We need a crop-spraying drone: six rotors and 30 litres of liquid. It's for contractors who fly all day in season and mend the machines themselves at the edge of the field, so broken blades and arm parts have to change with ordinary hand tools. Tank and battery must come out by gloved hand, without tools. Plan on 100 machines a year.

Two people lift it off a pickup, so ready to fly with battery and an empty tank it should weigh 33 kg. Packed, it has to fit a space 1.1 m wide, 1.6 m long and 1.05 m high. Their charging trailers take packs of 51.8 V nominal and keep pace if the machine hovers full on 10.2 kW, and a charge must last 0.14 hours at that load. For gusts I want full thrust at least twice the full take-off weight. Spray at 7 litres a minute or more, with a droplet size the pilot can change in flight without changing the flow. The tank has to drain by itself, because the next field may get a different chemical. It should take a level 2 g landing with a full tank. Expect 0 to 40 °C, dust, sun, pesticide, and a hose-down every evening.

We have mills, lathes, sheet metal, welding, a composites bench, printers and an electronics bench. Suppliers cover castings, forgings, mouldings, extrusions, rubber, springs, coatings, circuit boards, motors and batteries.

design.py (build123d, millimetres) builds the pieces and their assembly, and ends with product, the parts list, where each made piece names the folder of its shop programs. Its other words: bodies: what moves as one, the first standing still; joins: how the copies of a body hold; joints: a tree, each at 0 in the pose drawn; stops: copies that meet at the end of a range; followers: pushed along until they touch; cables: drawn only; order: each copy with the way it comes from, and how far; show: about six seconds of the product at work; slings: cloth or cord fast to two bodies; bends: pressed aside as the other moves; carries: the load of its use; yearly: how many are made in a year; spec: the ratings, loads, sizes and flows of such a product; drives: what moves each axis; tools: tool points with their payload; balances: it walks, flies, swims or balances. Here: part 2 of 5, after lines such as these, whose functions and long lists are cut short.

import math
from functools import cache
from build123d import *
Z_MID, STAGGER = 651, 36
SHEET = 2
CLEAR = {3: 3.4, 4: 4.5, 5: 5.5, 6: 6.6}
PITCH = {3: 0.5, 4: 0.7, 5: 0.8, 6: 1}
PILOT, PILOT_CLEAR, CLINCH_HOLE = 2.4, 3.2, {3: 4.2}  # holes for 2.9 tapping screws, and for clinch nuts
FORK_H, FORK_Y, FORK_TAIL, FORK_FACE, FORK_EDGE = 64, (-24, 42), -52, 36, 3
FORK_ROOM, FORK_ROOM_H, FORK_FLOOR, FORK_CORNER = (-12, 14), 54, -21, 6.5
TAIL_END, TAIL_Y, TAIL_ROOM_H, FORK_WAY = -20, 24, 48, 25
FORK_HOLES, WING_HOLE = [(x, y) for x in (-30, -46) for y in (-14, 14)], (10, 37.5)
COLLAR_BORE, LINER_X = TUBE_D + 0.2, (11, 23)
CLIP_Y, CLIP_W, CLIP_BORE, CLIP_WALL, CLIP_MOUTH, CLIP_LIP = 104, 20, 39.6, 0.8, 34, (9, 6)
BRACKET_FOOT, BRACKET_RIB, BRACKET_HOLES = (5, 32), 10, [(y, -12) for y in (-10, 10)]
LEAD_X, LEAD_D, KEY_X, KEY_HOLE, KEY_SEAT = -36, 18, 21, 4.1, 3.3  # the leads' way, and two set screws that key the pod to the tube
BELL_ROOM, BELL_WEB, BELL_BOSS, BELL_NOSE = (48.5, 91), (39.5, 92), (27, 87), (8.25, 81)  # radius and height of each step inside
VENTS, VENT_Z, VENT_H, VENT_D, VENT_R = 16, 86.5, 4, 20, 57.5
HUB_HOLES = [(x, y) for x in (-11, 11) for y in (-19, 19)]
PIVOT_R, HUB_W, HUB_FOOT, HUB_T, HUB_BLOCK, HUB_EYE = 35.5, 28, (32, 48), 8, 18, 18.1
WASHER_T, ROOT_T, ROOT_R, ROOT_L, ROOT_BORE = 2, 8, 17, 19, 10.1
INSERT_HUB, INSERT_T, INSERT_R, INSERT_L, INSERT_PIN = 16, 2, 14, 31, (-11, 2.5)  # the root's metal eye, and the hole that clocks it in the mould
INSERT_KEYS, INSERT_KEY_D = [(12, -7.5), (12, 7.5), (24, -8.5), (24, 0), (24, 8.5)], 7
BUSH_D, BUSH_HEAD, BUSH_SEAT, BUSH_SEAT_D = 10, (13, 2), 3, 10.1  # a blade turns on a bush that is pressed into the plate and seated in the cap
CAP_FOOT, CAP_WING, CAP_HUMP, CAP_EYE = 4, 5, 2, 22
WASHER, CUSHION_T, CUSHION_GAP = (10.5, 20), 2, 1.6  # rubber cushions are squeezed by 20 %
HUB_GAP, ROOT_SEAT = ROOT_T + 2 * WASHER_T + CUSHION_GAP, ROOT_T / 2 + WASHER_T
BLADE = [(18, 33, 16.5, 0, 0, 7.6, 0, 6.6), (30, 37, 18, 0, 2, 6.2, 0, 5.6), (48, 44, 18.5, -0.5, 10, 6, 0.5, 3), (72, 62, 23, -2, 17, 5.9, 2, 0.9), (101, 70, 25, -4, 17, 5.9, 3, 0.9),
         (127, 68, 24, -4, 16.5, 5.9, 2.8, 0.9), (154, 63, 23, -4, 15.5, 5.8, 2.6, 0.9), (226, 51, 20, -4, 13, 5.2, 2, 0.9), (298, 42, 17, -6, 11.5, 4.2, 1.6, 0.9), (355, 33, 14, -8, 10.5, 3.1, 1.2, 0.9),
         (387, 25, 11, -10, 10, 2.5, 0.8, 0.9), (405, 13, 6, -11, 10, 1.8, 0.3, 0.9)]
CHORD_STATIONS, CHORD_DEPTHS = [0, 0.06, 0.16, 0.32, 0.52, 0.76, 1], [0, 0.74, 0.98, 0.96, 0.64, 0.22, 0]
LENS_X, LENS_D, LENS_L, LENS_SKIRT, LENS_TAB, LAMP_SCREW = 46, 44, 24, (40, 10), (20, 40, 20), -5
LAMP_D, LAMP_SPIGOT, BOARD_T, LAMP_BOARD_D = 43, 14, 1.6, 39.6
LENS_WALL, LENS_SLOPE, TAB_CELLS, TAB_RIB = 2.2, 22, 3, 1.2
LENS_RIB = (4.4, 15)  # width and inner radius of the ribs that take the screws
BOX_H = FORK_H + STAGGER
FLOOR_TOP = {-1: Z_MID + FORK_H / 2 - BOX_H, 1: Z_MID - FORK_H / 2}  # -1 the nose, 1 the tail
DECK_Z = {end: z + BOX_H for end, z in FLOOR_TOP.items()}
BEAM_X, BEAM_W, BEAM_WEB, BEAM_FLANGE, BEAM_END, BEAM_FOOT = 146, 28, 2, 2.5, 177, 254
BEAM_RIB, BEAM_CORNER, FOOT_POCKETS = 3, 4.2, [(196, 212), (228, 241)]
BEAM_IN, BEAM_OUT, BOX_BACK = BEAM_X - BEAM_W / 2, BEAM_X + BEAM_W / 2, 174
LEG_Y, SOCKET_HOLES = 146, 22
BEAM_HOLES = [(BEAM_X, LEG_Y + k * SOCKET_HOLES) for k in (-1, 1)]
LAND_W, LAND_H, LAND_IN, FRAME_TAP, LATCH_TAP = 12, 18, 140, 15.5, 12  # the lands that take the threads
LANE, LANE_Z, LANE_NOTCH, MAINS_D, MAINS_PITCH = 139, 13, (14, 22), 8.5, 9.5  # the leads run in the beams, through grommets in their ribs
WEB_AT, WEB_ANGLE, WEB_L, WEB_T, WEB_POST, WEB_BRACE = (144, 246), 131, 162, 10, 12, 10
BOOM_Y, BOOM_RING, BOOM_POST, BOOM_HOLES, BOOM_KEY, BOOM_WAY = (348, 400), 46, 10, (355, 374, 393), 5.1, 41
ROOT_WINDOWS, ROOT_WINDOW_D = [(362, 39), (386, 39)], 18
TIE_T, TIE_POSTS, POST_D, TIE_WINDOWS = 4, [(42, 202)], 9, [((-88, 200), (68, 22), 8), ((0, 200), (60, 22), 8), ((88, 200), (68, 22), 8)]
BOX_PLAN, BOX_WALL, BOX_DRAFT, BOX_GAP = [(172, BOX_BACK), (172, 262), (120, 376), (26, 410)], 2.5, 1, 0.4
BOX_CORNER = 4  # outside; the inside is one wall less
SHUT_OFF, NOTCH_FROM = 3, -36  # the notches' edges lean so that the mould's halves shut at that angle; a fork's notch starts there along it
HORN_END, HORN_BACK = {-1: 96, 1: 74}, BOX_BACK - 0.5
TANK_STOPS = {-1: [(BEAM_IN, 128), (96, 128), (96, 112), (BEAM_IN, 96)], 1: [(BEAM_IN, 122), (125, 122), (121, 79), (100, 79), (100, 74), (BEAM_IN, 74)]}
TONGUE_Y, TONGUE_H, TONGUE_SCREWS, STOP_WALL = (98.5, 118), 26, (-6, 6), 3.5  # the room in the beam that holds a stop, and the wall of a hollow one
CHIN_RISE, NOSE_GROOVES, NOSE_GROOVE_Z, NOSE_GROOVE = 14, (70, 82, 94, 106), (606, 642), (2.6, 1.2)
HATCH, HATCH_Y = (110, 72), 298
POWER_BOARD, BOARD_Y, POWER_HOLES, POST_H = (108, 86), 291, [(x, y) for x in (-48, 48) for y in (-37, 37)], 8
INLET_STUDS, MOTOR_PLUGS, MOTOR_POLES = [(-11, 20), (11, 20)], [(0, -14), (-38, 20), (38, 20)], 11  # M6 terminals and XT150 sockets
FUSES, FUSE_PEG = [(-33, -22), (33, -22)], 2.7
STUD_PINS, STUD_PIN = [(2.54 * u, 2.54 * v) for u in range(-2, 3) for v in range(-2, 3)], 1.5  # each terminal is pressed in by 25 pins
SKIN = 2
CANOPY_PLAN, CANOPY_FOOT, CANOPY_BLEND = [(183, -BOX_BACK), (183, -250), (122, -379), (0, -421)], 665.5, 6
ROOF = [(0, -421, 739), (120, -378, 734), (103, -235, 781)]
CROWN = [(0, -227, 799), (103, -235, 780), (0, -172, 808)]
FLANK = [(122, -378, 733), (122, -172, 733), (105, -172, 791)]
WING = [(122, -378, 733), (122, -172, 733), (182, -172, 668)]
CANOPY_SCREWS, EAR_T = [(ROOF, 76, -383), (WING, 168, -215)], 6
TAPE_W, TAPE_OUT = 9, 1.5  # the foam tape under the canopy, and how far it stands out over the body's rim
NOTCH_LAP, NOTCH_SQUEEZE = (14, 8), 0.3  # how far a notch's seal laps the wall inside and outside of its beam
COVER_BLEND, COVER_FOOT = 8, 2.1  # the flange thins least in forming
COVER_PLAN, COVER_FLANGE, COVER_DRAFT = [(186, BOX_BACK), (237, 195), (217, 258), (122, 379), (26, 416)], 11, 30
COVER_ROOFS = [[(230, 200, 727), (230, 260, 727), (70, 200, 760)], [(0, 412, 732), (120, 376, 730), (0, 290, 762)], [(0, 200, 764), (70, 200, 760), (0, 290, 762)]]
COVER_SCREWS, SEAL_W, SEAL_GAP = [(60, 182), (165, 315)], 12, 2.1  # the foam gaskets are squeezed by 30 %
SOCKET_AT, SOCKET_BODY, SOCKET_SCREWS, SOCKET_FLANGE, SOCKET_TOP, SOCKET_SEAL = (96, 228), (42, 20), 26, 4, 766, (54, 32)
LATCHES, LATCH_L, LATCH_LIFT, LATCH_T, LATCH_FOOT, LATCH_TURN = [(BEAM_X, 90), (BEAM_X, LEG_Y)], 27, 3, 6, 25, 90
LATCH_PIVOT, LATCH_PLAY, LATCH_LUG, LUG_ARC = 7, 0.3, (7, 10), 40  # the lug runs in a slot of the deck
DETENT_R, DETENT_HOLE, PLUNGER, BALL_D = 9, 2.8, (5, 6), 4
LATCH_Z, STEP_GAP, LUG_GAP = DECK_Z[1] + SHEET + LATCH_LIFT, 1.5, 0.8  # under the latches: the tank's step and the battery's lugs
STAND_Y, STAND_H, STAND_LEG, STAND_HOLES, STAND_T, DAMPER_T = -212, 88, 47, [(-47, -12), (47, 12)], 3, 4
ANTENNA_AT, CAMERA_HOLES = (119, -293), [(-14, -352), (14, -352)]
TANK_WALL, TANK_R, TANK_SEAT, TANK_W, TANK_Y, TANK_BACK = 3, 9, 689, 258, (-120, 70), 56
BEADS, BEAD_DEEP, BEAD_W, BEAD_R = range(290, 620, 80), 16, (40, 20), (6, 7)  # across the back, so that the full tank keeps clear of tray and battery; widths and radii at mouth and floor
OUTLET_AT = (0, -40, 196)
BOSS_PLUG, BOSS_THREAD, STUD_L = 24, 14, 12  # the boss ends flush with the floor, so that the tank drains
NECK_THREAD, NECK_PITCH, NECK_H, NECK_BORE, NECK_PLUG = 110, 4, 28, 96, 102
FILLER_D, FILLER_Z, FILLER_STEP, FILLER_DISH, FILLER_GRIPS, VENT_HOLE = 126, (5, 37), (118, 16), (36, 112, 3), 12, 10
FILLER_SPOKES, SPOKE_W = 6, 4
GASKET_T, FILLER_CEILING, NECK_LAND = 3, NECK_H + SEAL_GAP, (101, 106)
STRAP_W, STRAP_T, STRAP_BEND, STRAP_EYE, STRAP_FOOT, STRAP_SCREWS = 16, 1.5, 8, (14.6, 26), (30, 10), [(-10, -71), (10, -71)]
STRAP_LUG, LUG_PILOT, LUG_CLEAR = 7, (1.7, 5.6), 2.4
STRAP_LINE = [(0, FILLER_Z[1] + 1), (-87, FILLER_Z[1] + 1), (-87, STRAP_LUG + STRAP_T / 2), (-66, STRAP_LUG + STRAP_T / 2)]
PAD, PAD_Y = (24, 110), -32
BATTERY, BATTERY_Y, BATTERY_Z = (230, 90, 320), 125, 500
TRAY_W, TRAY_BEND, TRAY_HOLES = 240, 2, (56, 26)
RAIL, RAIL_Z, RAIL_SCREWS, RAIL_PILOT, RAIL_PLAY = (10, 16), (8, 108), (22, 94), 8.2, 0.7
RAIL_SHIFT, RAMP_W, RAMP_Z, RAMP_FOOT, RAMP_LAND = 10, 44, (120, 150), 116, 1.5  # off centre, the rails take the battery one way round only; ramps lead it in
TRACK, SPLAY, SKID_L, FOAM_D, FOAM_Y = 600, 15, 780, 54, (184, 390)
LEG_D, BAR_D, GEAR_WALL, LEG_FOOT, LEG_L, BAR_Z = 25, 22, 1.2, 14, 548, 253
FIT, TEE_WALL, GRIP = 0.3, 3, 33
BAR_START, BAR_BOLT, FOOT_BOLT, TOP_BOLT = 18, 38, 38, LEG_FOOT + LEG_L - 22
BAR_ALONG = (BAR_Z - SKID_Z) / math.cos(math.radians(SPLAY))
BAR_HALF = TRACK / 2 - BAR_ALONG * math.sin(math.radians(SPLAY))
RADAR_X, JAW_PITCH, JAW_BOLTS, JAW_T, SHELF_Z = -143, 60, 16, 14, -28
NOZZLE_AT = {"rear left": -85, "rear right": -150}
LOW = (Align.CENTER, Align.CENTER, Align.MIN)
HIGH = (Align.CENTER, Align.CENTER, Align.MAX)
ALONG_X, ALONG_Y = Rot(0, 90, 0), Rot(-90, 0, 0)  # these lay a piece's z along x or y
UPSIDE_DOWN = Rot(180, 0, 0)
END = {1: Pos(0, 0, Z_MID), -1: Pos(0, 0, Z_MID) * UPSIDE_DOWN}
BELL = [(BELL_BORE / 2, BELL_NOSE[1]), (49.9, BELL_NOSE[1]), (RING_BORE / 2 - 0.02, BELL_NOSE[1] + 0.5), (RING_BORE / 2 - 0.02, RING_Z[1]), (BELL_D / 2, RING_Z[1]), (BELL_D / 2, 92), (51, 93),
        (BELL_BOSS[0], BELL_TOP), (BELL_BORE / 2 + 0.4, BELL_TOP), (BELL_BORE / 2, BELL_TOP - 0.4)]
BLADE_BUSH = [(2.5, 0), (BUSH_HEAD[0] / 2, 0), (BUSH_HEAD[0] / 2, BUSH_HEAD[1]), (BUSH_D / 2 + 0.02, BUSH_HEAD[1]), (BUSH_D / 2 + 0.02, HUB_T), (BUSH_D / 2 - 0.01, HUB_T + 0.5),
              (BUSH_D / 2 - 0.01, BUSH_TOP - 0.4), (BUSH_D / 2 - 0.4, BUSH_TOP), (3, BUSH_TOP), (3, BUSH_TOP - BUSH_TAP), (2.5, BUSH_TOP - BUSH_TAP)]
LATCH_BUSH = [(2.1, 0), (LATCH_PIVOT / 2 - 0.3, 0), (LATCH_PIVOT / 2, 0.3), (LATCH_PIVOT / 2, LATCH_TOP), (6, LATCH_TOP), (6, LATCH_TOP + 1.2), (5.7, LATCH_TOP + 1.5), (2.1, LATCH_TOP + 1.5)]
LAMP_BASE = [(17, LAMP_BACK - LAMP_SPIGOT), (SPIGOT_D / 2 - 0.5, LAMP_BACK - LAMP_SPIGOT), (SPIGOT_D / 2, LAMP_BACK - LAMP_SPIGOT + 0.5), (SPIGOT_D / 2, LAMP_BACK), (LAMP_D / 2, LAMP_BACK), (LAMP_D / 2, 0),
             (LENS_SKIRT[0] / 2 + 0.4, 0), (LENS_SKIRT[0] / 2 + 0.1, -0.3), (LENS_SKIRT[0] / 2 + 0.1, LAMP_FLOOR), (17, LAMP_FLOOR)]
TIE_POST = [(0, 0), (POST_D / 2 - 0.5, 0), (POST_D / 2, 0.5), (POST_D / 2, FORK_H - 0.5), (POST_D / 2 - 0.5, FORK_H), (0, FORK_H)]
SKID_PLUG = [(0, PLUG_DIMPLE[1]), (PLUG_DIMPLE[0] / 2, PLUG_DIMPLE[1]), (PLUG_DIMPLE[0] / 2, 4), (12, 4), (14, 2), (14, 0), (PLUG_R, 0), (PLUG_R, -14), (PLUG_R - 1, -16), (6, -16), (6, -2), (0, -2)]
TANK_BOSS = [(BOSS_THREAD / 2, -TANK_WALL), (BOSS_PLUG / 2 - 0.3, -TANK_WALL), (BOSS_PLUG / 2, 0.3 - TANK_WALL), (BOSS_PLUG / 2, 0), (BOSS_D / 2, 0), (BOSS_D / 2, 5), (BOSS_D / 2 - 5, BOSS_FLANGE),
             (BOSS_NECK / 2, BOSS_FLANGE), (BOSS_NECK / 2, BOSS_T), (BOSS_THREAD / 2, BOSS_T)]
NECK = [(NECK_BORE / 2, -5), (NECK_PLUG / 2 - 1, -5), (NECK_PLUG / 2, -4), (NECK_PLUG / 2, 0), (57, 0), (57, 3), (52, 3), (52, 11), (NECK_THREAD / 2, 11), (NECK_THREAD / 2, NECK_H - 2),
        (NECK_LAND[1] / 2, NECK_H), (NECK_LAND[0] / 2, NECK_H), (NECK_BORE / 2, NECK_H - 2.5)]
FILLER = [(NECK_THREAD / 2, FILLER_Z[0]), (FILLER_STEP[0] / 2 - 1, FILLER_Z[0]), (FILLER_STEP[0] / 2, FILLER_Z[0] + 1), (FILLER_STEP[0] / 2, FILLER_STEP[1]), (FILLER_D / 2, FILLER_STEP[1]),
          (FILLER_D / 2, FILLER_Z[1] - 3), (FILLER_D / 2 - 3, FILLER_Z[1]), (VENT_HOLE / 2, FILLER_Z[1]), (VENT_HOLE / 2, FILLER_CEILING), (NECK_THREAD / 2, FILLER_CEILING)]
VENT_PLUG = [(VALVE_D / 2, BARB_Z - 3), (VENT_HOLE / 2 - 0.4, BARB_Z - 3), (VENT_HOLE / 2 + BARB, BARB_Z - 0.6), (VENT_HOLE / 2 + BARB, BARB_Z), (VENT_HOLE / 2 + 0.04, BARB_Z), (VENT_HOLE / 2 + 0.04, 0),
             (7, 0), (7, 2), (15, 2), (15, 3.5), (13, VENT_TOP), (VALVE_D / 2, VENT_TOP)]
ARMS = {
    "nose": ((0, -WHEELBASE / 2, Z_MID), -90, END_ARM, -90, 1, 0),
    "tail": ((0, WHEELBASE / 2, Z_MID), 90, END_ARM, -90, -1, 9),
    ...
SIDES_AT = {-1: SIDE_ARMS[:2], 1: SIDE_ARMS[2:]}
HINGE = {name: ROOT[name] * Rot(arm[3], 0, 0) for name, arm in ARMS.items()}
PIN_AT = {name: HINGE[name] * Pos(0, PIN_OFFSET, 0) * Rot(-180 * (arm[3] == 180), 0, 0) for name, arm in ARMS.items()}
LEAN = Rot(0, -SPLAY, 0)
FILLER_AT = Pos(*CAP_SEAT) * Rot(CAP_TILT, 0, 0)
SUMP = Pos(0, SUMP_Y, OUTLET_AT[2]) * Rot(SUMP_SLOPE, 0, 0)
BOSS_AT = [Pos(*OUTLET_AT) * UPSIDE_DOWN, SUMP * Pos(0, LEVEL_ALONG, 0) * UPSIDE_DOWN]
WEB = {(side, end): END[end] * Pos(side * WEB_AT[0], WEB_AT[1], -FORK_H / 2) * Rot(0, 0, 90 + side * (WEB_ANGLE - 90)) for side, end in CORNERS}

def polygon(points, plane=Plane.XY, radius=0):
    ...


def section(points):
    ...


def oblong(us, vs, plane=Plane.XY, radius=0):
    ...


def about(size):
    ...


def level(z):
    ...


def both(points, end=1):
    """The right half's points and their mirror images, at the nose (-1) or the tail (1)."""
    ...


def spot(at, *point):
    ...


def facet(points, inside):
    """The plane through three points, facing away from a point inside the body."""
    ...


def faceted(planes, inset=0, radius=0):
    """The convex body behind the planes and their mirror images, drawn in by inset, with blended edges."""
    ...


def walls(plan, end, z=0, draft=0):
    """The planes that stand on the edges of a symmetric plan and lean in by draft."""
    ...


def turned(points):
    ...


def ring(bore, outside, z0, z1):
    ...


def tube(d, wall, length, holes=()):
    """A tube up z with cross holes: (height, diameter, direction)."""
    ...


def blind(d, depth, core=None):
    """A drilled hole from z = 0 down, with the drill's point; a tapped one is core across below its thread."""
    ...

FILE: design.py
@cache
def make_motor_bell():
    with BuildPart() as bell:
        revolve(section(BELL), Axis.Z)
        revolve(section([BELL_NOSE, (BELL_ROOM[0], BELL_NOSE[1]), BELL_ROOM, (BELL_WEB[0], BELL_ROOM[1]), BELL_WEB, (BELL_BOSS[0], BELL_WEB[1]), BELL_BOSS, (BELL_NOSE[0], BELL_BOSS[1])]), Axis.Z, mode=Mode.SUBTRACT)
        with Locations((0, 0, VENT_Z)), PolarLocations(VENT_R, VENTS, 180 / VENTS):
            Cylinder(VENT_D / 2, VENT_H, align=LOW, mode=Mode.SUBTRACT)
        with Locations(*HUB_HOLES):
            Hole(4 / 2)
    return bell.part


def hub_plan():
    with BuildSketch() as plan:
        SlotCenterToCenter(2 * PIVOT_R, HUB_W)
        RectangleRounded(*HUB_FOOT, 4)
        fillet([v for v in plan.vertices() if abs(abs(v.X) - HUB_FOOT[0] / 2) + abs(abs(v.Y) - HUB_W / 2) < 0.01], 3)
        Circle(HUB_EYE / 2, mode=Mode.SUBTRACT)
        with Locations(*HUB_HOLES):
            Circle(CLEAR[4] / 2, mode=Mode.SUBTRACT)
    return plan.sketch


@cache
def make_hub_plate():
    with BuildPart() as plate:
        extrude(hub_plan(), HUB_T)
        with GridLocations(2 * PIVOT_R, 0, 2, 1):
            Hole(BUSH_D / 2)
            Cylinder(BUSH_HEAD[0] / 2 + 0.5, BUSH_HEAD[1], align=LOW, mode=Mode.SUBTRACT)
    return plate.part


@cache
def make_hub_cap():
    """Bridges both blade roots; its middle block is the blades' stop."""
    with BuildPart() as cap:
        extrude(hub_plan(), HUB_GAP + CAP_WING + CAP_HUMP)
        for side in (-1, 1):
            wing = sorted((side * HUB_BLOCK, side * 2 * PIVOT_R))
            extrude(oblong(wing, about(HUB_FOOT[1])), HUB_GAP, mode=Mode.SUBTRACT)
            extrude(oblong(wing, about(HUB_FOOT[1]), level(HUB_GAP + CAP_WING)), CAP_HUMP, mode=Mode.SUBTRACT)
            extrude(oblong(about(4 * PIVOT_R), sorted((side * HUB_W / 2, side * HUB_W)), level(CAP_FOOT)), 2 * HUB_GAP, mode=Mode.SUBTRACT)
        Hole(CAP_EYE / 2)
        with GridLocations(2 * PIVOT_R, 0, 2, 1):
            Hole(CLEAR[6] / 2)
            Cylinder(BUSH_SEAT_D / 2, HUB_GAP + BUSH_SEAT, align=LOW, mode=Mode.SUBTRACT)
    return cap.part


@cache
def make_blade_bush():
    """Takes the blade's pull in double shear; the screw in it only holds the cap down."""
    return turned(BLADE_BUSH)


@cache
def make_blade_cushion():
    """Presses the washers on the blade's root, whatever their thickness."""
    return turned(ring(*WASHER, 0, CUSHION_T))


def blade_line(row, sense, face):
    """Points from the leading to the trailing edge: face 1 on top, -1 below, 0 on the camber line."""
    x, chord, lead, height, pitch, thick, camber, land = row
    points = []
    for s, full in zip(CHORD_STATIONS, CHORD_DEPTHS):
        depth = land + (thick - land) * full
        z = height + (0.5 - s) * chord * math.tan(math.radians(pitch)) + 4 * camber * s * (1 - s) + face * depth / 2
        points.append(Vector(x, sense * (lead - s * chord), z))
    return points


def blade_curve(row, sense, face):
    return Edge.make_spline(blade_line(row, sense, face), parameters=CHORD_STATIONS)


@cache
def blade_root():
    with BuildPart() as root:
        with BuildSketch():
            Circle(ROOT_R)
            Rectangle(ROOT_L, 2 * ROOT_R, align=(Align.MIN, Align.CENTER))
        extrude(amount=ROOT_T / 2, both=True, taper=1)
        Hole(ROOT_BORE / 2)
        with Locations((INSERT_PIN[0], 0)):
            Hole(INSERT_PIN[1] / 2)
    return root.part


@cache
def make_blade_insert():
    """Moulded in. Its hub bears on the bush, and its tongue hands the pull to the blade's full width by five keys."""
    with BuildPart() as insert:
        with BuildSketch() as tongue:
            Circle(INSERT_R)
            Rectangle(INSERT_L, 2 * INSERT_R, align=(Align.MIN, Align.CENTER))
            fillet(tongue.vertices().group_by(Axis.X)[-1], 5)
        extrude(amount=INSERT_T / 2, both=True)
        Cylinder(INSERT_HUB / 2, ROOT_T)
        Hole(ROOT_BORE / 2)
        with Locations(*INSERT_KEYS):
            Hole(INSERT_KEY_D / 2)
        with Locations((INSERT_PIN[0], 0)):
            Hole(INSERT_PIN[1] / 2)
    return insert.part


def blade(sense):
    """Weighed and paired to 0.2 g; each rotor is balanced with its pair."""
    root, insert, sections = blade_root(), make_blade_insert(), []
    for row in BLADE:
        top, bottom = blade_curve(row, sense, 1), blade_curve(row, sense, -1)
        sections.append(Face(Wire([top, Edge.make_line(top @ 1, bottom @ 1), bottom, Edge.make_line(bottom @ 0, top @ 0)])))
    with BuildPart() as piece:
        loft(sections)
        add(root)
        add(insert, mode=Mode.SUBTRACT)
    return piece.part


@cache
def make_blade_ccw():
    return blade(1)


@cache
def make_blade_cw():
    return blade(-1)


@cache
def make_lamp_base():
    with BuildPart() as base:
        revolve(section(LAMP_BASE), Axis.Z)
        with Locations(Pos(0, 0, LAMP_SCREW) * ALONG_Y):
            Cylinder(2.4 / 2, 2 * LAMP_D, mode=Mode.SUBTRACT)
        with Locations(Pos(0, 0, KEY_X - LENS_X) * ALONG_Y):
            Cylinder(KEY_SEAT / 2, 2 * LAMP_D, mode=Mode.SUBTRACT)
    return base.part


@cache
def lens_moulding():
    skirt, deep = LENS_SKIRT[0] / 2, LENS_SKIRT[1]
    wide, long, high = LENS_TAB
    with BuildPart() as hollow:
        with BuildSketch(Plane.XZ):
            with BuildLine():
                Polyline((0, LENS_L - LENS_WALL), (0, -deep), (skirt - 1.5, -deep), (skirt - 2, 10))
                Spline((skirt - 2, 10), (12.6, 19), (0, LENS_L - LENS_WALL), tangents=[(-0.03, 1), (-1, 0)])
            make_face()
        revolve(axis=Axis.Z)
        for side in (-1, 1):
            extrude(oblong(about(LENS_RIB[0]), sorted((side * LENS_RIB[1], side * skirt)), level(-deep)), deep + LENS_L, taper=-0.6, mode=Mode.SUBTRACT)
    slope = Plane(Pos(14, 0, high) * Rot(0, LENS_SLOPE, 0))
    with BuildPart() as pocket:
        pitch = (wide - 2 * LENS_WALL + TAB_RIB) / TAB_CELLS
        for y in (pitch * (k - (TAB_CELLS - 1) / 2) for k in range(TAB_CELLS)):
            extrude(oblong((LENS_D / 2 - 1, long - LENS_WALL), [y + v for v in about(pitch - TAB_RIB)], radius=1.5), high, taper=1)
        split(bisect_by=slope.offset(-LENS_WALL), keep=Keep.BOTTOM)
    with BuildPart() as lens:
        extrude(oblong((10, long), about(wide), radius=4), high, taper=2)
        split(bisect_by=slope, keep=Keep.BOTTOM)
        with BuildSketch(Plane.XZ):
            with BuildLine():
                Polyline((0, LENS_L), (0, -deep), (skirt - 0.2, -deep), (skirt, 0), (LENS_D / 2, 0), (LENS_D / 2 - 0.7, 10))
                Spline((LENS_D / 2 - 0.7, 10), (14, 21), (0, LENS_L), tangents=[(-0.07, 1), (-1, 0)])
            make_face()
        revolve(axis=Axis.Z)
        add([hollow.part, pocket.part], mode=Mode.SUBTRACT)
    return lens.part


@cache
def make_lamp_lens():
    moulding = lens_moulding()
    with BuildPart() as lens:
        add(moulding)
        with Locations(Pos(0, 0, LAMP_SCREW) * ALONG_Y):
            Cylinder(1.8 / 2, 2 * LAMP_D, mode=Mode.SUBTRACT)
    return lens.part


@cache
def make_lamp_board():
    return turned(ring(0, LAMP_BOARD_D, 0, BOARD_T))


# ---- Frame

FORK_SCREWS = [spot(HINGE["rear right"], x, y)[:2] for x, y in FORK_HOLES]
WEB_POSTS = [spot(WEB[1, 1], x, 0)[:2] for x in (0, WEB_L)]
FOOT_HOLES, TIE_HOLES = [(x, y) for x, y in FORK_SCREWS if x < BEAM_OUT] + WEB_POSTS[:1], [(x, y) for x, y in FORK_SCREWS if x > BEAM_OUT]
WING_SCREW = spot(HINGE["rear right"], *WING_HOLE)[:2]


def frame_holes(end, *more):
    """What a floor and a deck both have: the screws of beams, webs and boom root."""
    return both([*BEAM_HOLES, WEB_POSTS[1], *[(0, y) for y in BOOM_HOLES], *more], end)


def posts(end):
    return [(x, end * BOARD_Y + y) for x, y in POWER_HOLES]


def horn_plan(end):
    return [(BEAM_IN, BOX_BACK), (BEAM_IN, HORN_END[end]), (BEAM_OUT, HORN_END[end]), (BEAM_OUT, BOX_BACK)]


def plate(outline, holes, windows=(), thick=SHEET, slots=()):
    with BuildPart() as piece:
        extrude(polygon(outline, radius=2), thick)
        for d, points in holes:
            with Locations(*points):
                Hole(d / 2)
        for centre, size, radius in windows:
            with BuildSketch(), Locations(centre):
                RectangleRounded(*size, radius)
            extrude(amount=thick, mode=Mode.SUBTRACT)
        for slot in slots:
            extrude(slot, thick, mode=Mode.SUBTRACT)
    return piece.part


FLOOR_WAYS, WAY_D, DRAINS, DRAIN_D = [(-100, 212), (100, 262)], 16, [(62, 236)], 3  # grommets for the leads, and drain holes
FORK_CORNERS = [spot(HINGE["rear right"], x, y)[:2] for x, y in ((FORK_ROOM[0], TAIL_Y), (FORK_ROOM[0], FORK_Y[0] + FORK_EDGE))]


FLAP_HINGE = Axis((BOX_PLAN[1][0], -BOX_PLAN[1][1], 0), (BOX_PLAN[3][0] - BOX_PLAN[1][0], BOX_PLAN[1][1] - BOX_PLAN[3][1], 0))
FLAP = Plane(FLAP_HINGE.position, x_dir=FLAP_HINGE.direction)  # y points to the flap's tip
FLAP_L, FLAP_TIP = math.dist(BOX_PLAN[1], BOX_PLAN[3]), FLAP.to_local_coords(Vector(BOX_PLAN[2][0], -BOX_PLAN[2][1], 0))
FLAP_ANGLE = math.degrees(math.atan(CHIN_RISE / FLAP_TIP.Y))


@cache
def nose_floor_flat():
    outline = [*horn_plan(-1), (168, BOX_BACK), *FORK_CORNERS, *BOX_PLAN[1::2]]
    return plate(both(outline, -1), [(CLEAR[5], frame_holes(-1, WEB_POSTS[0], *FORK_SCREWS)), (4.2, posts(-1)), (CLEAR[4], FLOOR_UNITS), (CLEAR[6], both([ANTENNA_AT])),
                                     (WAY_D, [(x, -y) for x, y in FLOOR_WAYS]), (DRAIN_D, both(DRAINS, -1))])


def flap_outline():
    """In the flap's own plane, from the end of its bend."""
    return [(2, 0), (FLAP_L - 2, 0), (FLAP_TIP.X, math.hypot(FLAP_TIP.Y, CHIN_RISE) - 2)]


@cache
def make_nose_floor():
    """Two flaps are bent up to form the chin."""
    flat, bend_axis = nose_floor_flat(), Axis((0, 0, SHEET + TRAY_BEND), (1, 0, 0))
    with BuildPart() as flap:
        revolve(oblong((2, FLAP_L - 2), (0, SHEET), Plane.XZ), bend_axis, FLAP_ANGLE)
        add(extrude(polygon(flap_outline()), SHEET, mode=Mode.PRIVATE).rotate(bend_axis, FLAP_ANGLE))
    with BuildPart() as floor:
        add(flap.part.moved(FLAP.location))
        mirror(about=Plane.YZ)
        add(flat)
    return floor.part


@cache
def make_nose_deck():
    outline = [(BEAM_IN, BOX_BACK + 8), *horn_plan(-1)[1:3], (BEAM_OUT - 1, 266), (113, 366), (50, 374), (24, 404)]
    return plate(both(outline, -1), [(CLEAR[5], frame_holes(-1, *FOOT_HOLES)), (CLINCH_HOLE[3], [(x, STAND_Y + y) for x, y in STAND_HOLES])], [((0, -HATCH_Y), HATCH, 12)])


@cache
def make_tail_floor():
    outline = [(BEAM_IN, BOX_BACK), (BEAM_IN, HORN_END[1] + 6), (BEAM_OUT, HORN_END[1] + 6), (BEAM_OUT, BOX_BACK), *BOX_PLAN]
    return plate(both(outline), [(CLEAR[5], frame_holes(1, *FOOT_HOLES)), (4.2, posts(1)), (WAY_D, both(FLOOR_WAYS[1:])), (DRAIN_D, both(DRAINS))])

LATCH_AT = [Pos(side * x, y, DECK_Z[1] + SHEET) * Rot(0, 0, turn) for side in (-1, 1) for (x, y), turn in zip(LATCHES, (-90, 90 + 90 * side))]  # shut


def sector(radii, start, stop):
    """A piece of a ring, between two angles."""
    with BuildSketch() as piece:
        Circle(radii[1])
        Circle(radii[0], mode=Mode.SUBTRACT)
        add(polygon([(0, 0), *[spot(Rot(0, 0, angle), 4 * radii[1], 0)[:2] for angle in (start, (start + stop) / 2, stop)]]), mode=Mode.INTERSECT)
    return piece.sketch.face()


@cache
def make_tail_deck():
    socket = [(SOCKET_AT[0] + x, SOCKET_AT[1]) for x in about(2 * SOCKET_SCREWS)]
    detents = [spot(at * Rot(0, 0, turn), DETENT_R, 0)[:2] for at in LATCH_AT for turn in (0, LATCH_TURN)]
    holes = [(CLEAR[5], frame_holes(1, WEB_POSTS[0], *FORK_SCREWS, *TIE_POSTS)), (CLEAR[4], both(LATCHES)), (DETENT_HOLE, detents), (CLEAR[3], both([WING_SCREW])),
             (16, [spot(PIN_AT[arm], 0, 0)[:2] for arm in NOZZLE_AT]), (CLINCH_HOLE[3], both(COVER_SCREWS) + socket)]
    slot = sector((LATCH_LUG[0] - LATCH_PLAY, LATCH_LUG[1] + LATCH_PLAY), 180 - LUG_ARC / 2, 180 + LUG_ARC / 2 + LATCH_TURN)
    outline = [*horn_plan(1), *COVER_PLAN]
    outline[0], outline[3] = (BEAM_IN, BOX_BACK - 1), (BEAM_OUT, BOX_BACK - 1)
    return plate(both(outline), holes, [((0, HATCH_Y), HATCH, 12), (SOCKET_AT, [v + 0.6 for v in SOCKET_BODY], 2)], slots=[slot.moved(Pos(0, 0, -at.position.Z) * at) for at in LATCH_AT])


@cache
def make_tie_plate():
    """Joins the inner cheeks of two side forks: a strut in the nose, a tie in the tail, where two posts on it keep the deck from buckling."""
    outline = [spot(HINGE["rear right"], FORK_TAIL, TAIL_Y)[:2], *FORK_CORNERS, spot(HINGE["rear right"], FORK_TAIL, FORK_Y[0] + FORK_EDGE)[:2]]
    return plate(both(outline), [(CLEAR[5], both(FORK_SCREWS + TIE_POSTS))], TIE_WINDOWS, TIE_T)


BEAM_TOP, HORN_TOP = FORK_H / 2, FORK_H / 2 + STAGGER
BEAM_SIDE = Plane.YZ.offset(BEAM_IN)
BEAM_THREADS = [(Pos(x, end * y, end * z) * Rot(180 * (end * z < 0), 0, 0), 5, FRAME_TAP) for end in (-1, 1) for x, y in BEAM_HOLES for z in (-BEAM_TOP, HORN_TOP)]
BEAM_THREADS += [(Pos(x, y, HORN_TOP), 4, LATCH_TAP) for x, y in LATCHES]
BEAM_WEB_HOLES = [(end * y, end * z, d) for end in (-1, 1) for y, z, d in [*[(CLIP_Y + y, z, CLEAR[4]) for y, z in BRACKET_HOLES],
                                                                           *[(sum(TONGUE_Y) / 2, HORN_TOP - STAGGER / 2 + z, PILOT_CLEAR) for z in TONGUE_SCREWS]]]
BEAM_NOTCHES = [(-BEAM_END + BEAM_RIB / 2, -LANE_Z), (0, 0), (BEAM_END - BEAM_RIB / 2, LANE_Z)]


def beam_outline():
    """A channel with, at each end, a horn that reaches the far plate and a foot that carries the side fork."""
    def half(end):
        return [(end * y, end * z) for y, z in ((BEAM_FOOT, -BEAM_TOP), (BEAM_FOOT, 0), (BEAM_END, 0), (BEAM_END, BEAM_TOP), (HORN_BACK, BEAM_TOP), (HORN_BACK, HORN_TOP),
                                                (HORN_END[end], HORN_TOP), (HORN_END[end], BEAM_TOP))]

    return half(1) + half(-1)


def beam_pockets(end, with_lands):
    """The pockets of one half, seen from the open side; the lands for the threads stand in their deeper part."""
    def pocket(y0, y1, back, front, lands=()):
        """From y0 to y1, and from the flange at back, which carries the lands, to the one at front."""
        land = back + math.copysign(LAND_H - BEAM_FLANGE, front - back)
        points = [(y0, back)]
        for a, b in lands if with_lands else ():
            points = [(y0, land)] if a <= y0 else points + [(a, back), (a, land)]
            points += [(y1, land)] if b >= y1 - BEAM_CORNER else [(b, land), (b, back)]
        points += [(y1, back)] * (points[-1][0] != y1)
        return polygon([(end * y, end * z) for y, z in points + [(y1, front), (y0, front)]], BEAM_SIDE, BEAM_CORNER)

    lands = [(y - LAND_W / 2, y + LAND_W / 2) for _, y in BEAM_HOLES]
    latches = [(HORN_END[1], TONGUE_Y[0]), (LEG_Y - LAND_W / 2, LEG_Y + LAND_W / 2)] * (end > 0)
    return [pocket(BEAM_RIB / 2, BEAM_END - BEAM_RIB, BEAM_FLANGE - BEAM_TOP, BEAM_TOP - BEAM_FLANGE, lands),
            pocket(HORN_END[end] + BEAM_FLANGE, HORN_BACK - BEAM_FLANGE, HORN_TOP - BEAM_FLANGE, BEAM_TOP, sorted(lands + latches)),
            *[pocket(*ys, BEAM_FLANGE - BEAM_TOP, -BEAM_FLANGE) for ys in FOOT_POCKETS]]


@cache
def make_right_beam():
    """Milled in one piece, so that floors, decks and side forks are all screwed tight to solid metal."""
    threads = [blind(d, deep, d - PITCH[d]).moved(at) for at, d, deep in BEAM_THREADS]
    with BuildPart() as beam:
        extrude(polygon(beam_outline(), BEAM_SIDE), BEAM_W)
        for end in (-1, 1):
            for with_lands, deep in ((False, LAND_IN - BEAM_IN), (True, BEAM_W - BEAM_WEB)):
                for pocket in beam_pockets(end, with_lands):
                    extrude(pocket, deep, mode=Mode.SUBTRACT)
            with Locations(*[(x, end * y) for x, y in FOOT_HOLES]):
                Cylinder(CLEAR[5] / 2, FORK_H, mode=Mode.SUBTRACT)
        for y, z in BEAM_NOTCHES:
            extrude(oblong((y - BEAM_RIB / 2, y + BEAM_RIB / 2), (z - LANE_NOTCH[1] / 2, z + LANE_NOTCH[1] / 2), BEAM_SIDE), LANE_NOTCH[0], mode=Mode.SUBTRACT)
        for y, z, d in BEAM_WEB_HOLES:
            with Locations(Pos(BEAM_OUT, y, z) * ALONG_X):
                Cylinder(d / 2, BEAM_WEB, align=HIGH, mode=Mode.SUBTRACT)
        add(threads, mode=Mode.SUBTRACT)
    return beam.part


@cache
def make_left_beam():
    right = make_right_beam()
    with BuildPart() as beam:
        mirror(right, Plane.YZ)
    return beam.part


@cache
def make_tie_post():
    tapped = blind(5, FRAME_TAP, 4.2)
    with BuildPart() as post:
        revolve(section(TIE_POST), Axis.Z)
        with Locations(UPSIDE_DOWN, Pos(0, 0, FORK_H)):
            add(tapped, mode=Mode.SUBTRACT)
    return post.part


WEB_ENDS = [Pos(x, y, WEB_T / 2) * Rot(turn, 0, 0) for x, foot in ((0, BEAM_TOP), (WEB_L, 0)) for y, turn in ((foot, 90), (BOX_H, -90))]


def web_outline():
    near, far = WEB_POST / 2, WEB_L - WEB_POST / 2
    return polygon([(near, BOX_H), (-near, BOX_H), (-near, BEAM_TOP), (near, BEAM_TOP), (near, BOX_H - WEB_BRACE),
                    (far, 0), (far + WEB_POST, 0), (far + WEB_POST, BOX_H), (far, BOX_H), (far, WEB_BRACE)], radius=2)


@cache
def make_box_web():
    """Two posts and a brace: it carries the end arm's lift to a beam's foot, on which its short post stands."""
    tapped = blind(5, FRAME_TAP, 4.2)
    with BuildPart() as web:
        extrude(web_outline(), WEB_T)
        with Locations(*WEB_ENDS):
            add(tapped, mode=Mode.SUBTRACT)
    return web.part


@cache
def make_boom_root():
    """A socket for the boom, on a wall that is screwed to floor and deck."""
    tapped = blind(5, FRAME_TAP, 4.2)
    with BuildPart() as root:
        with BuildSketch(Plane.XZ.offset(-BOOM_Y[1])) as profile:
            Circle(BOOM_RING / 2)
            add(oblong(about(BOOM_POST), (-BEAM_TOP, HORN_TOP)))
            fillet([v for v in profile.vertices() if abs(abs(v.X) - BOOM_POST / 2) < 0.01 and abs(v.Y) < BOOM_RING / 2], 6.5)
            Circle(COLLAR_BORE / 2, mode=Mode.SUBTRACT)
        extrude(amount=BOOM_Y[1] - BOOM_Y[0])
        with Locations(*[(0, y, HORN_TOP) for y in BOOM_HOLES]):
            add(tapped, mode=Mode.SUBTRACT)
        with Locations(*[(0, y) for y in BOOM_HOLES]):
            Cylinder(5 / 2, BEAM_TOP, align=HIGH, mode=Mode.SUBTRACT)
        with Locations(*[Pos(0, y, z) * ALONG_X for y, z in ROOT_WINDOWS]):
            Cylinder(ROOT_WINDOW_D / 2, 2 * BOOM_POST, mode=Mode.SUBTRACT)
    return root.part


NOSE_MIDDLE = (0, -280, 680)


@cache
def canopy_form(inset):
    roof, crown, flank, wing = (facet(points, NOSE_MIDDLE) for points in (ROOF, CROWN, FLANK, WING))
    ends = [Plane((0, -440, 730), z_dir=(0, -1, 0.1)), Plane((0, -155, 800), z_dir=(0, 1, 0.1)), Plane((0, 0, 560), z_dir=(0, 0, -1))]
    return faceted([roof, crown, flank, *ends], inset, max(CANOPY_BLEND - inset, 0)).fuse(faceted([roof, wing, level(736), *ends], inset)).clean()


def canopy_screws():
    """Places on the canopy's outside, z along the normal."""
    places = []
    for points, x, y in CANOPY_SCREWS:
        plane = facet(points, NOSE_MIDDLE)
        at, normal = plane.intersect(Axis((x, y, 0), (0, 0, 1))), plane.z_dir
        places += [Plane((side * at.X, at.Y, at.Z), z_dir=(side * normal.X, normal.Y, normal.Z)).location for side in (-1, 1)]
    return places


@cache
def make_canopy():
    outer, inner = canopy_form(0), canopy_form(SKIN)
    with BuildPart() as canopy:
        add(outer)
        add(inner, mode=Mode.SUBTRACT)
        extrude(polygon(both(CANOPY_PLAN), level(CANOPY_FOOT)), 200, mode=Mode.INTERSECT)
        with Locations(*canopy_screws()):
            Cylinder(PILOT_CLEAR / 2, 4 * SKIN, mode=Mode.SUBTRACT)
    return canopy.part


@cache
def cover_form(inset):
    top = DECK_Z[1] + 2 * SHEET
    sides = [plane.offset(-COVER_FLANGE * math.cos(math.radians(COVER_DRAFT))) for plane in walls(COVER_PLAN, 1, top, COVER_DRAFT)]
    return faceted([*sides, *(facet(points, (0, 280, top)) for points in COVER_ROOFS), Plane((0, 0, top - 20), z_dir=(0, 0, -1))], inset, COVER_BLEND - inset)


@cache
def make_canopy_seal():
    """Stuck under the canopy, where the body's rim presses into it."""
    back, *sides = walls(BOX_PLAN, -1, FLOOR_TOP[-1], BOX_DRAFT)
    edge = [back, *(side.offset(TAPE_OUT) for side in sides)]
    outer, inner, roof, under = faceted(edge), faceted(edge, TAPE_W), canopy_form(SKIN), canopy_form(SKIN + GASKET_T)
    with BuildPart() as seal:
        add(outer)
        add(inner, mode=Mode.SUBTRACT)
        split(bisect_by=level(CANOPY_FOOT))
        add(roof, mode=Mode.INTERSECT)
        add(under, mode=Mode.SUBTRACT)
        with Locations(*canopy_screws()):
            Cylinder(PILOT_CLEAR / 2, 12, align=HIGH, mode=Mode.SUBTRACT)
    return seal.part


BACK_WALL = Pos(0, -BOX_BACK, FLOOR_TOP[-1]) * Rot(90 + BOX_DRAFT, 0, 0)  # y runs up it, z forward


@cache
def make_notch_seal():
    """Bonded on the nose body's back wall. It is stretched over beam and deck, and shuts the notch up to the canopy."""
    eaves = facet(WING, NOSE_MIDDLE).offset(NOTCH_SQUEEZE - SKIN)
    xs, foot, deck = (BEAM_IN - NOTCH_LAP[0], BEAM_OUT + NOTCH_LAP[1]), Z_MID - FORK_H / 2 - FLOOR_TOP[-1], BOX_H + SHEET
    tops = [(x, eaves.intersect(Axis((x, -BOX_BACK, 0), (0, 0, 1))).Z - FLOOR_TOP[-1]) for x in xs]
    with BuildPart() as seal:
        extrude(polygon([(xs[0], foot), (xs[1], foot), tops[1], tops[0]]), SHEET / 2, both=True)
        extrude(oblong((BEAM_IN + NOTCH_SQUEEZE, BEAM_OUT - NOTCH_SQUEEZE), (foot, deck - NOTCH_SQUEEZE)), SHEET / 2, both=True, mode=Mode.SUBTRACT)
    return seal.part


COVER_HOLES = both(COVER_SCREWS + [WING_SCREW])


@cache
def make_rear_cover():
    outer, inner, foot = cover_form(0), cover_form(SKIN), DECK_Z[1] + SHEET
    with BuildPart() as cover:
        add(outer)
        split(bisect_by=level(foot))
        extrude(polygon(both(COVER_PLAN), level(foot), 2), COVER_FOOT)
        add(inner, mode=Mode.SUBTRACT)
        with BuildSketch(level(foot + 10)), Locations(SOCKET_AT):
            RectangleRounded(SOCKET_BODY[0] + 4, SOCKET_BODY[1] + 4, 4)
        extrude(amount=60, mode=Mode.SUBTRACT)
        with Locations(*[(x, y, foot) for x, y in COVER_HOLES]):
            Cylinder(CLEAR[3] / 2, COVER_FOOT, align=LOW, mode=Mode.SUBTRACT)
    return cover.part


@cache
def make_cover_gasket():
    with BuildPart() as gasket:
        with BuildSketch():
            add(polygon(both(COVER_PLAN), radius=2))
            add(offset(polygon(both(COVER_PLAN)), -SEAL_W, kind=Kind.INTERSECTION, mode=Mode.PRIVATE), mode=Mode.SUBTRACT)
            with Locations(*COVER_HOLES):
                Circle(CLEAR[3] / 2, mode=Mode.SUBTRACT)
        extrude(amount=GASKET_T)
    return gasket.part


SOCKET_ROOF = facet(COVER_ROOFS[0], (0, 280, DECK_Z[1]))


@cache
def make_socket_seal():
    """Bonded on the cover's roof, and stretched over the battery socket."""
    with BuildPart() as seal:
        with BuildSketch():
            RectangleRounded(*SOCKET_SEAL, 6)
            RectangleRounded(round(SOCKET_BODY[0] / SOCKET_ROOF.z_dir.Z - 1, 1), SOCKET_BODY[1] - 1, 1.5, mode=Mode.SUBTRACT)
        extrude(amount=SHEET)
    return seal.part


def box_walls(end, inset=0):
    return faceted(walls(BOX_PLAN, end, FLOOR_TOP[end], BOX_DRAFT), inset, BOX_CORNER - inset)


def chin(lift=0):
    """The upper face of the nose floor's right flap."""
    return facet([(x, -y, FLOOR_TOP[-1] + lift + CHIN_RISE * (k == 1)) for k, (x, y) in enumerate(BOX_PLAN[1:])], NOSE_MIDDLE)


def above_floor(end):
    return faceted([Plane((0, 0, FLOOR_TOP[end]), z_dir=(0, 0, -1)), *[chin(BOX_GAP)] * (end < 0)])


def notch(points, z, way_out):
    """Room in a wall from height z to its top (1) or bottom (-1) edge, toward which it widens."""
    return extrude(polygon(points, level(z)), 240, dir=(0, 0, way_out), taper=-SHUT_OFF) if way_out > 0 else mirror(notch(points, z, 1), level(z))


def notches(end, way_out):
    """Where the side forks and the beams pass a body's wall."""
    def round_fork(arm, front, left, right):
        return [spot(HINGE[arm], x, y)[:2] for x, y in ((NOTCH_FROM, left - BOX_GAP), (front, left - BOX_GAP), (front, right + BOX_GAP), (NOTCH_FROM, right + BOX_GAP))]

    if way_out == end:
        return [notch(round_fork(arm, FORK_FACE, FORK_Y[0], TAIL_Y), ARMS[arm][0][2] - end * (FORK_H / 2 + TIE_T + 3.2), end) for arm in SIDES_AT[end]]
    lane = [(BEAM_IN - BOX_GAP, 160), (BEAM_OUT + BOX_GAP, 160), (BEAM_OUT + BOX_GAP, BEAM_END + 4), (BEAM_IN - BOX_GAP, BEAM_END + 4)]
    return [notch([(side * x, end * y) for x, y in lane], Z_MID + end * FORK_H / 2, way_out) for side in (-1, 1)]


BOOM_WAY_AT = Pos(0, BOOM_Y[1], 0) * ALONG_Y


@cache
def nose_moulding():
    """A wall round the nose box, up to the canopy's seal, with four ears for the canopy's screws."""
    outer, inner, roof, under_ears, floor = box_walls(-1), box_walls(-1, BOX_WALL), canopy_form(SKIN + SEAL_GAP), canopy_form(SKIN + SEAL_GAP + EAR_T), above_floor(-1)
    below, above = notches(-1, -1), notches(-1, 1)
    front = Plane.XZ.offset(BOX_PLAN[2][1] - 12)
    with BuildPart() as ears:
        with BuildSketch(level(Z_MID)), Locations(*[(at.position.X + 2 * (at.position.Y > -300) * math.copysign(1, at.position.X), at.position.Y - 2 * (at.position.Y < -300)) for at in canopy_screws()]):
            Circle(10)
        extrude(amount=BOX_H, taper=BOX_DRAFT)
        add(under_ears, mode=Mode.SUBTRACT)
    groove_floor = box_walls(-1, NOSE_GROOVE[1])
    with BuildPart() as grooves:
        with BuildSketch(front), Locations(*[(side * x, sum(NOSE_GROOVE_Z) / 2) for x in NOSE_GROOVES for side in (-1, 1)]):
            SlotOverall(NOSE_GROOVE_Z[1] - NOSE_GROOVE_Z[0], NOSE_GROOVE[0], rotation=90)
        extrude(amount=60, taper=-BOX_DRAFT)
        add(groove_floor, mode=Mode.SUBTRACT)
    with BuildPart() as body:
        add(outer)
        add(inner, mode=Mode.SUBTRACT)
        add(ears.part)
        for limit in (outer, roof, floor):
            add(limit, mode=Mode.INTERSECT)
        add([*below, *above, grooves.part], mode=Mode.SUBTRACT)
        with Locations(END[-1] * BOOM_WAY_AT):
            Cylinder(BOOM_WAY / 2, 20, align=LOW, mode=Mode.SUBTRACT)
    return body.part


@cache
def make_nose_body():
    moulding = nose_moulding()
    with BuildPart() as body:
        add(moulding)
        with Locations(*canopy_screws()):
            Cylinder(PILOT / 2, 14, align=HIGH, mode=Mode.SUBTRACT)
    return body.part


@cache
def tail_moulding():
    """A wall that is clamped between the tail's floor and deck."""
    outer, inner, deck, cuts = box_walls(1), box_walls(1, BOX_WALL), DECK_Z[1], notches(1, -1) + notches(1, 1)
    with BuildPart() as body:
        add(outer)
        add(inner, mode=Mode.SUBTRACT)
        split(bisect_by=level(FLOOR_TOP[1]))
        split(bisect_by=level(deck), keep=Keep.BOTTOM)
        add(cuts, mode=Mode.SUBTRACT)
    return body.part


@cache
def make_tail_body():
    moulding = tail_moulding()
    with BuildPart() as body:
        add(moulding)
        with Locations(END[1] * BOOM_WAY_AT):
            Cylinder(BOOM_WAY / 2, 20, align=LOW, mode=Mode.SUBTRACT)
    return body.part


def tank_stop(end):
    """Its finger locates the tank; its tongue is screwed into a beam's horn."""
    with BuildPart() as stop:
        finger = polygon([(x, end * y) for x, y in TANK_STOPS[end]])
        extrude(finger, TONGUE_H / 2, both=True)
        if end < 0:
            extrude(offset(finger, -STOP_WALL, mode=Mode.PRIVATE), TONGUE_H / 2, both=True, mode=Mode.SUBTRACT)
        extrude(oblong((end * (TONGUE_Y[0] + FIT), end * (TONGUE_Y[1] - FIT)), about(TONGUE_H), BEAM_SIDE, BEAM_CORNER), BEAM_W - BEAM_WEB)
        with Locations(*[Pos(BEAM_OUT - BEAM_WEB, end * sum(TONGUE_Y) / 2, z) * ALONG_X for z in TONGUE_SCREWS]):
            Cylinder(PILOT / 2, RAIL_PILOT, align=HIGH, mode=Mode.SUBTRACT)
    return stop.part


@cache
def make_front_stop():
    return tank_stop(-1)


@cache
def make_rear_stop():
    return tank_stop(1)


@cache
def make_power_board():
    with BuildPart() as board:
        extrude(oblong(*map(about, POWER_BOARD), radius=4), BOARD_T)
        with Locations(*POWER_HOLES):
            Hole(3.2 / 2)
        with Locations(*FUSES):
            Hole(FUSE_PEG / 2)
        with Locations(*INLET_STUDS), Locations(*STUD_PINS):
            Hole(STUD_PIN / 2)
    return board.part


@cache
def make_turn_latch():
    """Turns over the tank's step or the battery's lug. Its lug stops it, and a ball plunger holds it, shut and open."""
    lug = sector(LATCH_LUG, 180 - LUG_ARC / 2, 180 + LUG_ARC / 2).moved(Pos(0, 0, LATCH_PLAY))
    with BuildPart() as latch:
        with BuildSketch(level(LATCH_LIFT)), Locations((LATCH_L / 2 - 3.5, 0)):
            SlotOverall(LATCH_L + 7, 14)
        extrude(amount=LATCH_T)
        revolve(section(ring(0, LATCH_FOOT, LATCH_PLAY, LATCH_LIFT + LATCH_T)), Axis.Z)
        extrude(oblong((8, LATCH_L - 3), about(3), level(LATCH_LIFT + LATCH_T), 1), 7)
        extrude(lug, SHEET, dir=(0, 0, -1))
        Hole(LATCH_PIVOT / 2 + FIT / 2)
        with Locations((DETENT_R, 0, LATCH_PLAY)):
            Cylinder((PLUNGER[0] + FIT) / 2, PLUNGER[1], align=LOW, mode=Mode.SUBTRACT)
    return latch.part


@cache
def make_latch_bush():
    """The screw is tightened on it, so the latch turns without working on the screw."""
    return turned(LATCH_BUSH)


def bent_strip(points, width, plane, thick=SHEET, bend=TRAY_BEND):
    """Sheet along a line of right-angled corners (the middle of its thickness)."""
    with BuildPart() as strip:
        with BuildSketch(plane):
            with BuildLine():
                FilletPolyline(*points, radius=bend + thick / 2)
            trace(line_width=thick)
        extrude(amount=width / 2, both=True)
    return strip.part


TRAY_FLANGE = FLOOR_TOP[1] - SHEET * 1.5 - BATTERY_Z
TRAY_LINE = both([(BEAM_OUT, TRAY_FLANGE), (TRAY_W / 2 - SHEET / 2, TRAY_FLANGE), (TRAY_W / 2 - SHEET / 2, -SHEET / 2)])
TRAY_L, TRAY_Y, TRAY_WINDOWS = 98, 127, [(x, 0) for x in (-72, 0, 72)]
TRAY_WALL_HOLES = [(TRAY_HOLES[1], y, z) for y in (-22, 31) for z in (22, 56, 90)] + [(PILOT_CLEAR, BATTERY_Y + RAIL_SHIFT - TRAY_Y, z) for z in RAIL_SCREWS]
SHELF_LINE, SHELF_W = [(-JAW_T - SHEET / 2, 34), (-JAW_T - SHEET / 2, SHELF_Z + SHEET / 2), (98, SHELF_Z + SHEET / 2)], 76
SHELF_NOTCH = (8, 20)


@cache
def make_battery_tray():
    strip = bent_strip(TRAY_LINE, TRAY_L, Plane.XZ)
    with BuildPart() as tray:
        add(strip)
        with Locations(*[(x, y - TRAY_Y) for x, y in both(BEAM_HOLES)]):
            Hole(CLEAR[5] / 2)
        with Locations(*TRAY_WINDOWS):
            Hole(TRAY_HOLES[0] / 2)
        for d, y, z in TRAY_WALL_HOLES:
            with Locations(Pos(0, y, z) * ALONG_X):
                Cylinder(d / 2, TRAY_W, mode=Mode.SUBTRACT)
    return tray.part


@cache
def make_battery_rail():
    """On the tray's wall, x toward it. It runs in a groove of the battery, which its ramp brings in from the beam's face."""
    wall = TRAY_W / 2 - SHEET
    foot, head, (low, high) = RAMP_FOOT - wall, BEAM_IN - 0.5 - wall, RAMP_Z
    with BuildPart() as rail:
        extrude(oblong((-RAIL[0], 0), about(RAIL[1]), level(RAIL_Z[0])), RAIL_Z[1] - RAIL_Z[0])
        chamfer(rail.edges().group_by(Axis.Z)[-1].sort_by(Axis.X)[:3], 3)
        extrude(oblong((foot, 0), about(RAMP_W), level(RAIL_Z[1] - 10)), low - RAIL_Z[1] + 10)
        extrude(section([(foot, low - 2.5), (head, low - 2.5), (head, high), (head - RAMP_LAND, high), (foot, low)]), RAMP_W / 2, both=True)
        with Locations(*[Pos(0, 0, z) * ALONG_X for z in RAIL_SCREWS]):
            Cylinder(PILOT / 2, RAIL_PILOT, align=HIGH, mode=Mode.SUBTRACT)
    return rail.part


# ---- Tank

def beaded(column):
    back, (mouth, floor) = TANK_Y[1], BEAD_W
    flank = [(back + BEAD_DEEP, mouth - floor / 2), (back - BEAD_DEEP, floor / 2)]
    beads = [extrude(polygon([(y, z + u) for y, u in flank] + [(y, z - u) for y, u in flank[::-1]], Plane.YZ, BEAD_R[1]), TANK_W, both=True) for z in BEADS]
    with BuildPart() as piece:
        add(column)
        add(beads, mode=Mode.SUBTRACT)
        fillet(new_edges(column, *beads, combined=piece.part), BEAD_R[0])
    return piece.part


@cache
def tank_form():
    """The column that hangs between the beams, the head that rests on them, and the step under the latches."""
    middle, half, (front, back) = (0, -30, 700), TANK_W / 2, TANK_Y
    bottom = OUTLET_AT[2]
    column = [*walls([(75, front), (half, front + 25), (half, back - 12), (half - 12, back)], 1), level(712), Plane((0, 0, bottom), z_dir=(0, 0, -1)),
              facet([(0, front, 216), (50, front, 216), (0, -68, bottom)], middle), Plane(SUMP * UPSIDE_DOWN),
              facet([(half, 0, 224), (half, 50, 224), (32, 0, bottom)], middle)]
    seat = Plane(FILLER_AT)
    head = [Plane((0, 0, TANK_SEAT), z_dir=(0, 0, -1)), Plane((187, 0, 0), z_dir=(1, 0, 0)), Plane((0, TANK_BACK, 0), z_dir=(0, 1, 0)), seat, level(876),
            *(facet(points, (0, -30, 760)) for points in (
                [(187, 0, 717), (187, 50, 717), (108, 0, 861)], [(0, -172, 700), (0, -172, 800), (112, -160, 800)], [(112, -150, 824), (160, -156, 712), (187, -100, 717)],
                [(58, 0, 876), (58, 50, 876), (110, 0, 861)], [spot(FILLER_AT, 58, 0), spot(FILLER_AT, 58, -60), spot(FILLER_AT, 112, 0, -14)]))]
    step = [Plane((0, 0, TANK_SEAT + 4), z_dir=(0, 0, -1)), level(LATCH_Z - STEP_GAP), Plane((174, 0, 0), z_dir=(1, 0, 0)), Plane((0, back + 3, 0), z_dir=(0, 1, 0)), Plane((0, 0, 0), z_dir=(0, -1, 0))]
    solids = [faceted(planes, radius=radius) for planes, radius in ((column, TANK_R), (head, TANK_R), (step, 6))]
    form = beaded(solids[0]).fuse(*solids[1:]).clean().solid()
    form = form.fillet(4, [edge for edge in form.edges() if abs(edge.center().Z - TANK_SEAT) < 0.01 and abs(edge.center().X) < half + 0.01 and edge.center().Y > front - 0.01 and edge.center().Y < 0])
    return form.fillet(2, [edge for edge in form.edges() if abs(edge.center().Y - TANK_BACK) < 0.01 and LATCH_Z - STEP_GAP - 4 < edge.center().Z < LATCH_Z and abs(edge.center().X) < 174])


@cache
def make_tank():
    outer = tank_form()
    with BuildPart() as tank:
        add(outer)
        add(outer.offset_3d([], -TANK_WALL), mode=Mode.SUBTRACT)
        with Locations(FILLER_AT):
            Cylinder(NECK_PLUG / 2 + 0.1, 4 * TANK_WALL, mode=Mode.SUBTRACT)
        with Locations(*BOSS_AT):
            Cylinder(BOSS_PLUG / 2 + 0.1, 4 * TANK_WALL, mode=Mode.SUBTRACT)
    return tank.part


@cache
def make_filler_neck():
    return turned(NECK)


GRIP_R, GRIP_D = FILLER_D / 2 + 13, 30


def filler_dish():
    """The fields between the spokes."""
    with BuildSketch() as dish:
        Circle(FILLER_DISH[1] / 2)
        Circle(FILLER_DISH[0] / 2, mode=Mode.SUBTRACT)
        with PolarLocations(FILLER_D / 4, FILLER_SPOKES, 90):
            Rectangle(FILLER_D / 2, SPOKE_W, mode=Mode.SUBTRACT)
        fillet(dish.vertices(), 4.2)
    return dish.sketch


@cache
def make_filler_cap():
    dish = filler_dish().moved(Pos(0, 0, FILLER_Z[1]))
    with BuildPart() as cap:
        revolve(section(FILLER), Axis.Z)
        with PolarLocations(GRIP_R, FILLER_GRIPS, 180 / FILLER_GRIPS):
            Hole(GRIP_D / 2)
        extrude(dish, FILLER_DISH[2], dir=(0, 0, -1), mode=Mode.SUBTRACT)
    return cap.part


@cache
def make_cap_gasket():
    return turned(ring(NECK_BORE - 2, NECK_THREAD - 0.6, 0, GASKET_T))


@cache
def make_vent_plug():
    return turned(VENT_PLUG)


@cache
def make_cap_strap():
    """Webbing that keeps the cap on the tank; its loop lets the cap rise off its thread."""
    (_, top), *_, (foot, _) = STRAP_LINE
    with BuildPart() as strap:
        add(bent_strip(STRAP_LINE, STRAP_W, Plane.YZ, STRAP_T, STRAP_BEND))
        with Locations((0, 0, top)):
            Cylinder(STRAP_EYE[1] / 2, STRAP_T)
            Cylinder(STRAP_EYE[0] / 2, STRAP_T, mode=Mode.SUBTRACT)
        extrude(oblong(about(STRAP_FOOT[0]), (foot - STRAP_FOOT[1], foot), level(STRAP_LUG)), STRAP_T)
        with Locations(*STRAP_SCREWS):
            Hole(LUG_CLEAR / 2)
    return strap.part


@cache
def make_strap_lug():
    """Welded on, so that no screw goes through the tank's wall."""
    pilot = blind(*LUG_PILOT)
    with BuildPart() as lug:
        with Locations((0, STRAP_SCREWS[0][1])):
            Box(*STRAP_FOOT, STRAP_LUG, align=LOW)
        with Locations(*[(x, y, STRAP_LUG) for x, y in STRAP_SCREWS]):
            add(pilot, mode=Mode.SUBTRACT)
    return lug.part

@cache
def make_tank_boss():
    return turned(TANK_BOSS)


@cache
def make_tank_pad():
    with BuildPart() as pad:
        extrude(oblong(*map(about, PAD), radius=4), TANK_SEAT - DECK_Z[-1])
    return pad.part


# ---- Landing gear

X_AXIS, Y_AXIS = (1, 0, 0), (0, 1, 0)
LEG_HOLES = [(FOOT_BOLT - LEG_FOOT, CLEAR[4], Y_AXIS), (BAR_ALONG - LEG_FOOT, CLEAR[4], Y_AXIS), (TOP_BOLT - LEG_FOOT, CLEAR[4], X_AXIS)]
BAR_L = round(2 * (BAR_HALF - BAR_START)) - 1
BAR_HOLES = [(BAR_L / 2 + side * (BAR_HALF - BAR_BOLT), CLEAR[4], X_AXIS) for side in (-1, 1)]
SKID_HOLES = [(SKID_L / 2 + end * LEG_Y, CLEAR[4], X_AXIS) for end in (-1, 1)]


@cache
def make_leg():
    return tube(LEG_D, GEAR_WALL, LEG_L, LEG_HOLES)


@cache
def make_crossbar():
    return tube(BAR_D, GEAR_WALL, BAR_L, BAR_HOLES)


@cache
def make_skid():
    return tube(BAR_D, GEAR_WALL, SKID_L, SKID_HOLES)


@cache
def make_skid_sleeve():
    return turned(ring(BAR_D, FOAM_D, 0, FOAM_Y[1] - FOAM_Y[0]))


@cache
def make_skid_plug():
    return turned(SKID_PLUG)


def fitting(sleeves, bolts, base=None):
    """Tube sleeves (place, tube, from, to, bore from, bore to) and bosses for their cross bolts."""
    with BuildPart() as piece:
        if base:
            add(base)
        for at, d, start, stop, *_ in sleeves:
            outside = d / 2 + TEE_WALL
            add(turned([(0, start), (outside - 1, start), (outside, start + 1), (outside, stop - 1), (outside - 1, stop), (0, stop)]).moved(at))
        with Locations(*bolts):
            Cylinder(5, GRIP)
        for at, d, _, _, start, stop in sleeves:
            add(turned(ring(0, d + FIT, start, stop)).moved(at), mode=Mode.SUBTRACT)
        with Locations(*bolts):
            Cylinder(CLEAR[4] / 2, GRIP, mode=Mode.SUBTRACT)
    return piece.part


BAR_TEE_BOLTS = [LEAN * ALONG_Y, Pos(-BAR_BOLT, 0, 0)]
SKID_TEE_BOLTS = [LEAN * Pos(0, 0, FOOT_BOLT) * ALONG_Y, LEAN * ALONG_X]
LEG_TOP = LEAN * Pos(0, 0, LEG_FOOT + LEG_L)
SOCKET_BOLT = Pos(0, 0, TOP_BOLT - LEG_FOOT - LEG_L) * ALONG_X


@cache
def make_crossbar_tee():
    return fitting([(LEAN, LEG_D, -22, 26, -22, 26), (ALONG_X, BAR_D, -BAR_BOLT - 8, 0, -BAR_BOLT - 8, -BAR_START)], BAR_TEE_BOLTS)


@cache
def make_skid_tee():
    return fitting([(LEAN, LEG_D, 0, FOOT_BOLT + 12, LEG_FOOT, FOOT_BOLT + 12), (ALONG_Y, BAR_D, -24, 24, -24, 24)], SKID_TEE_BOLTS)
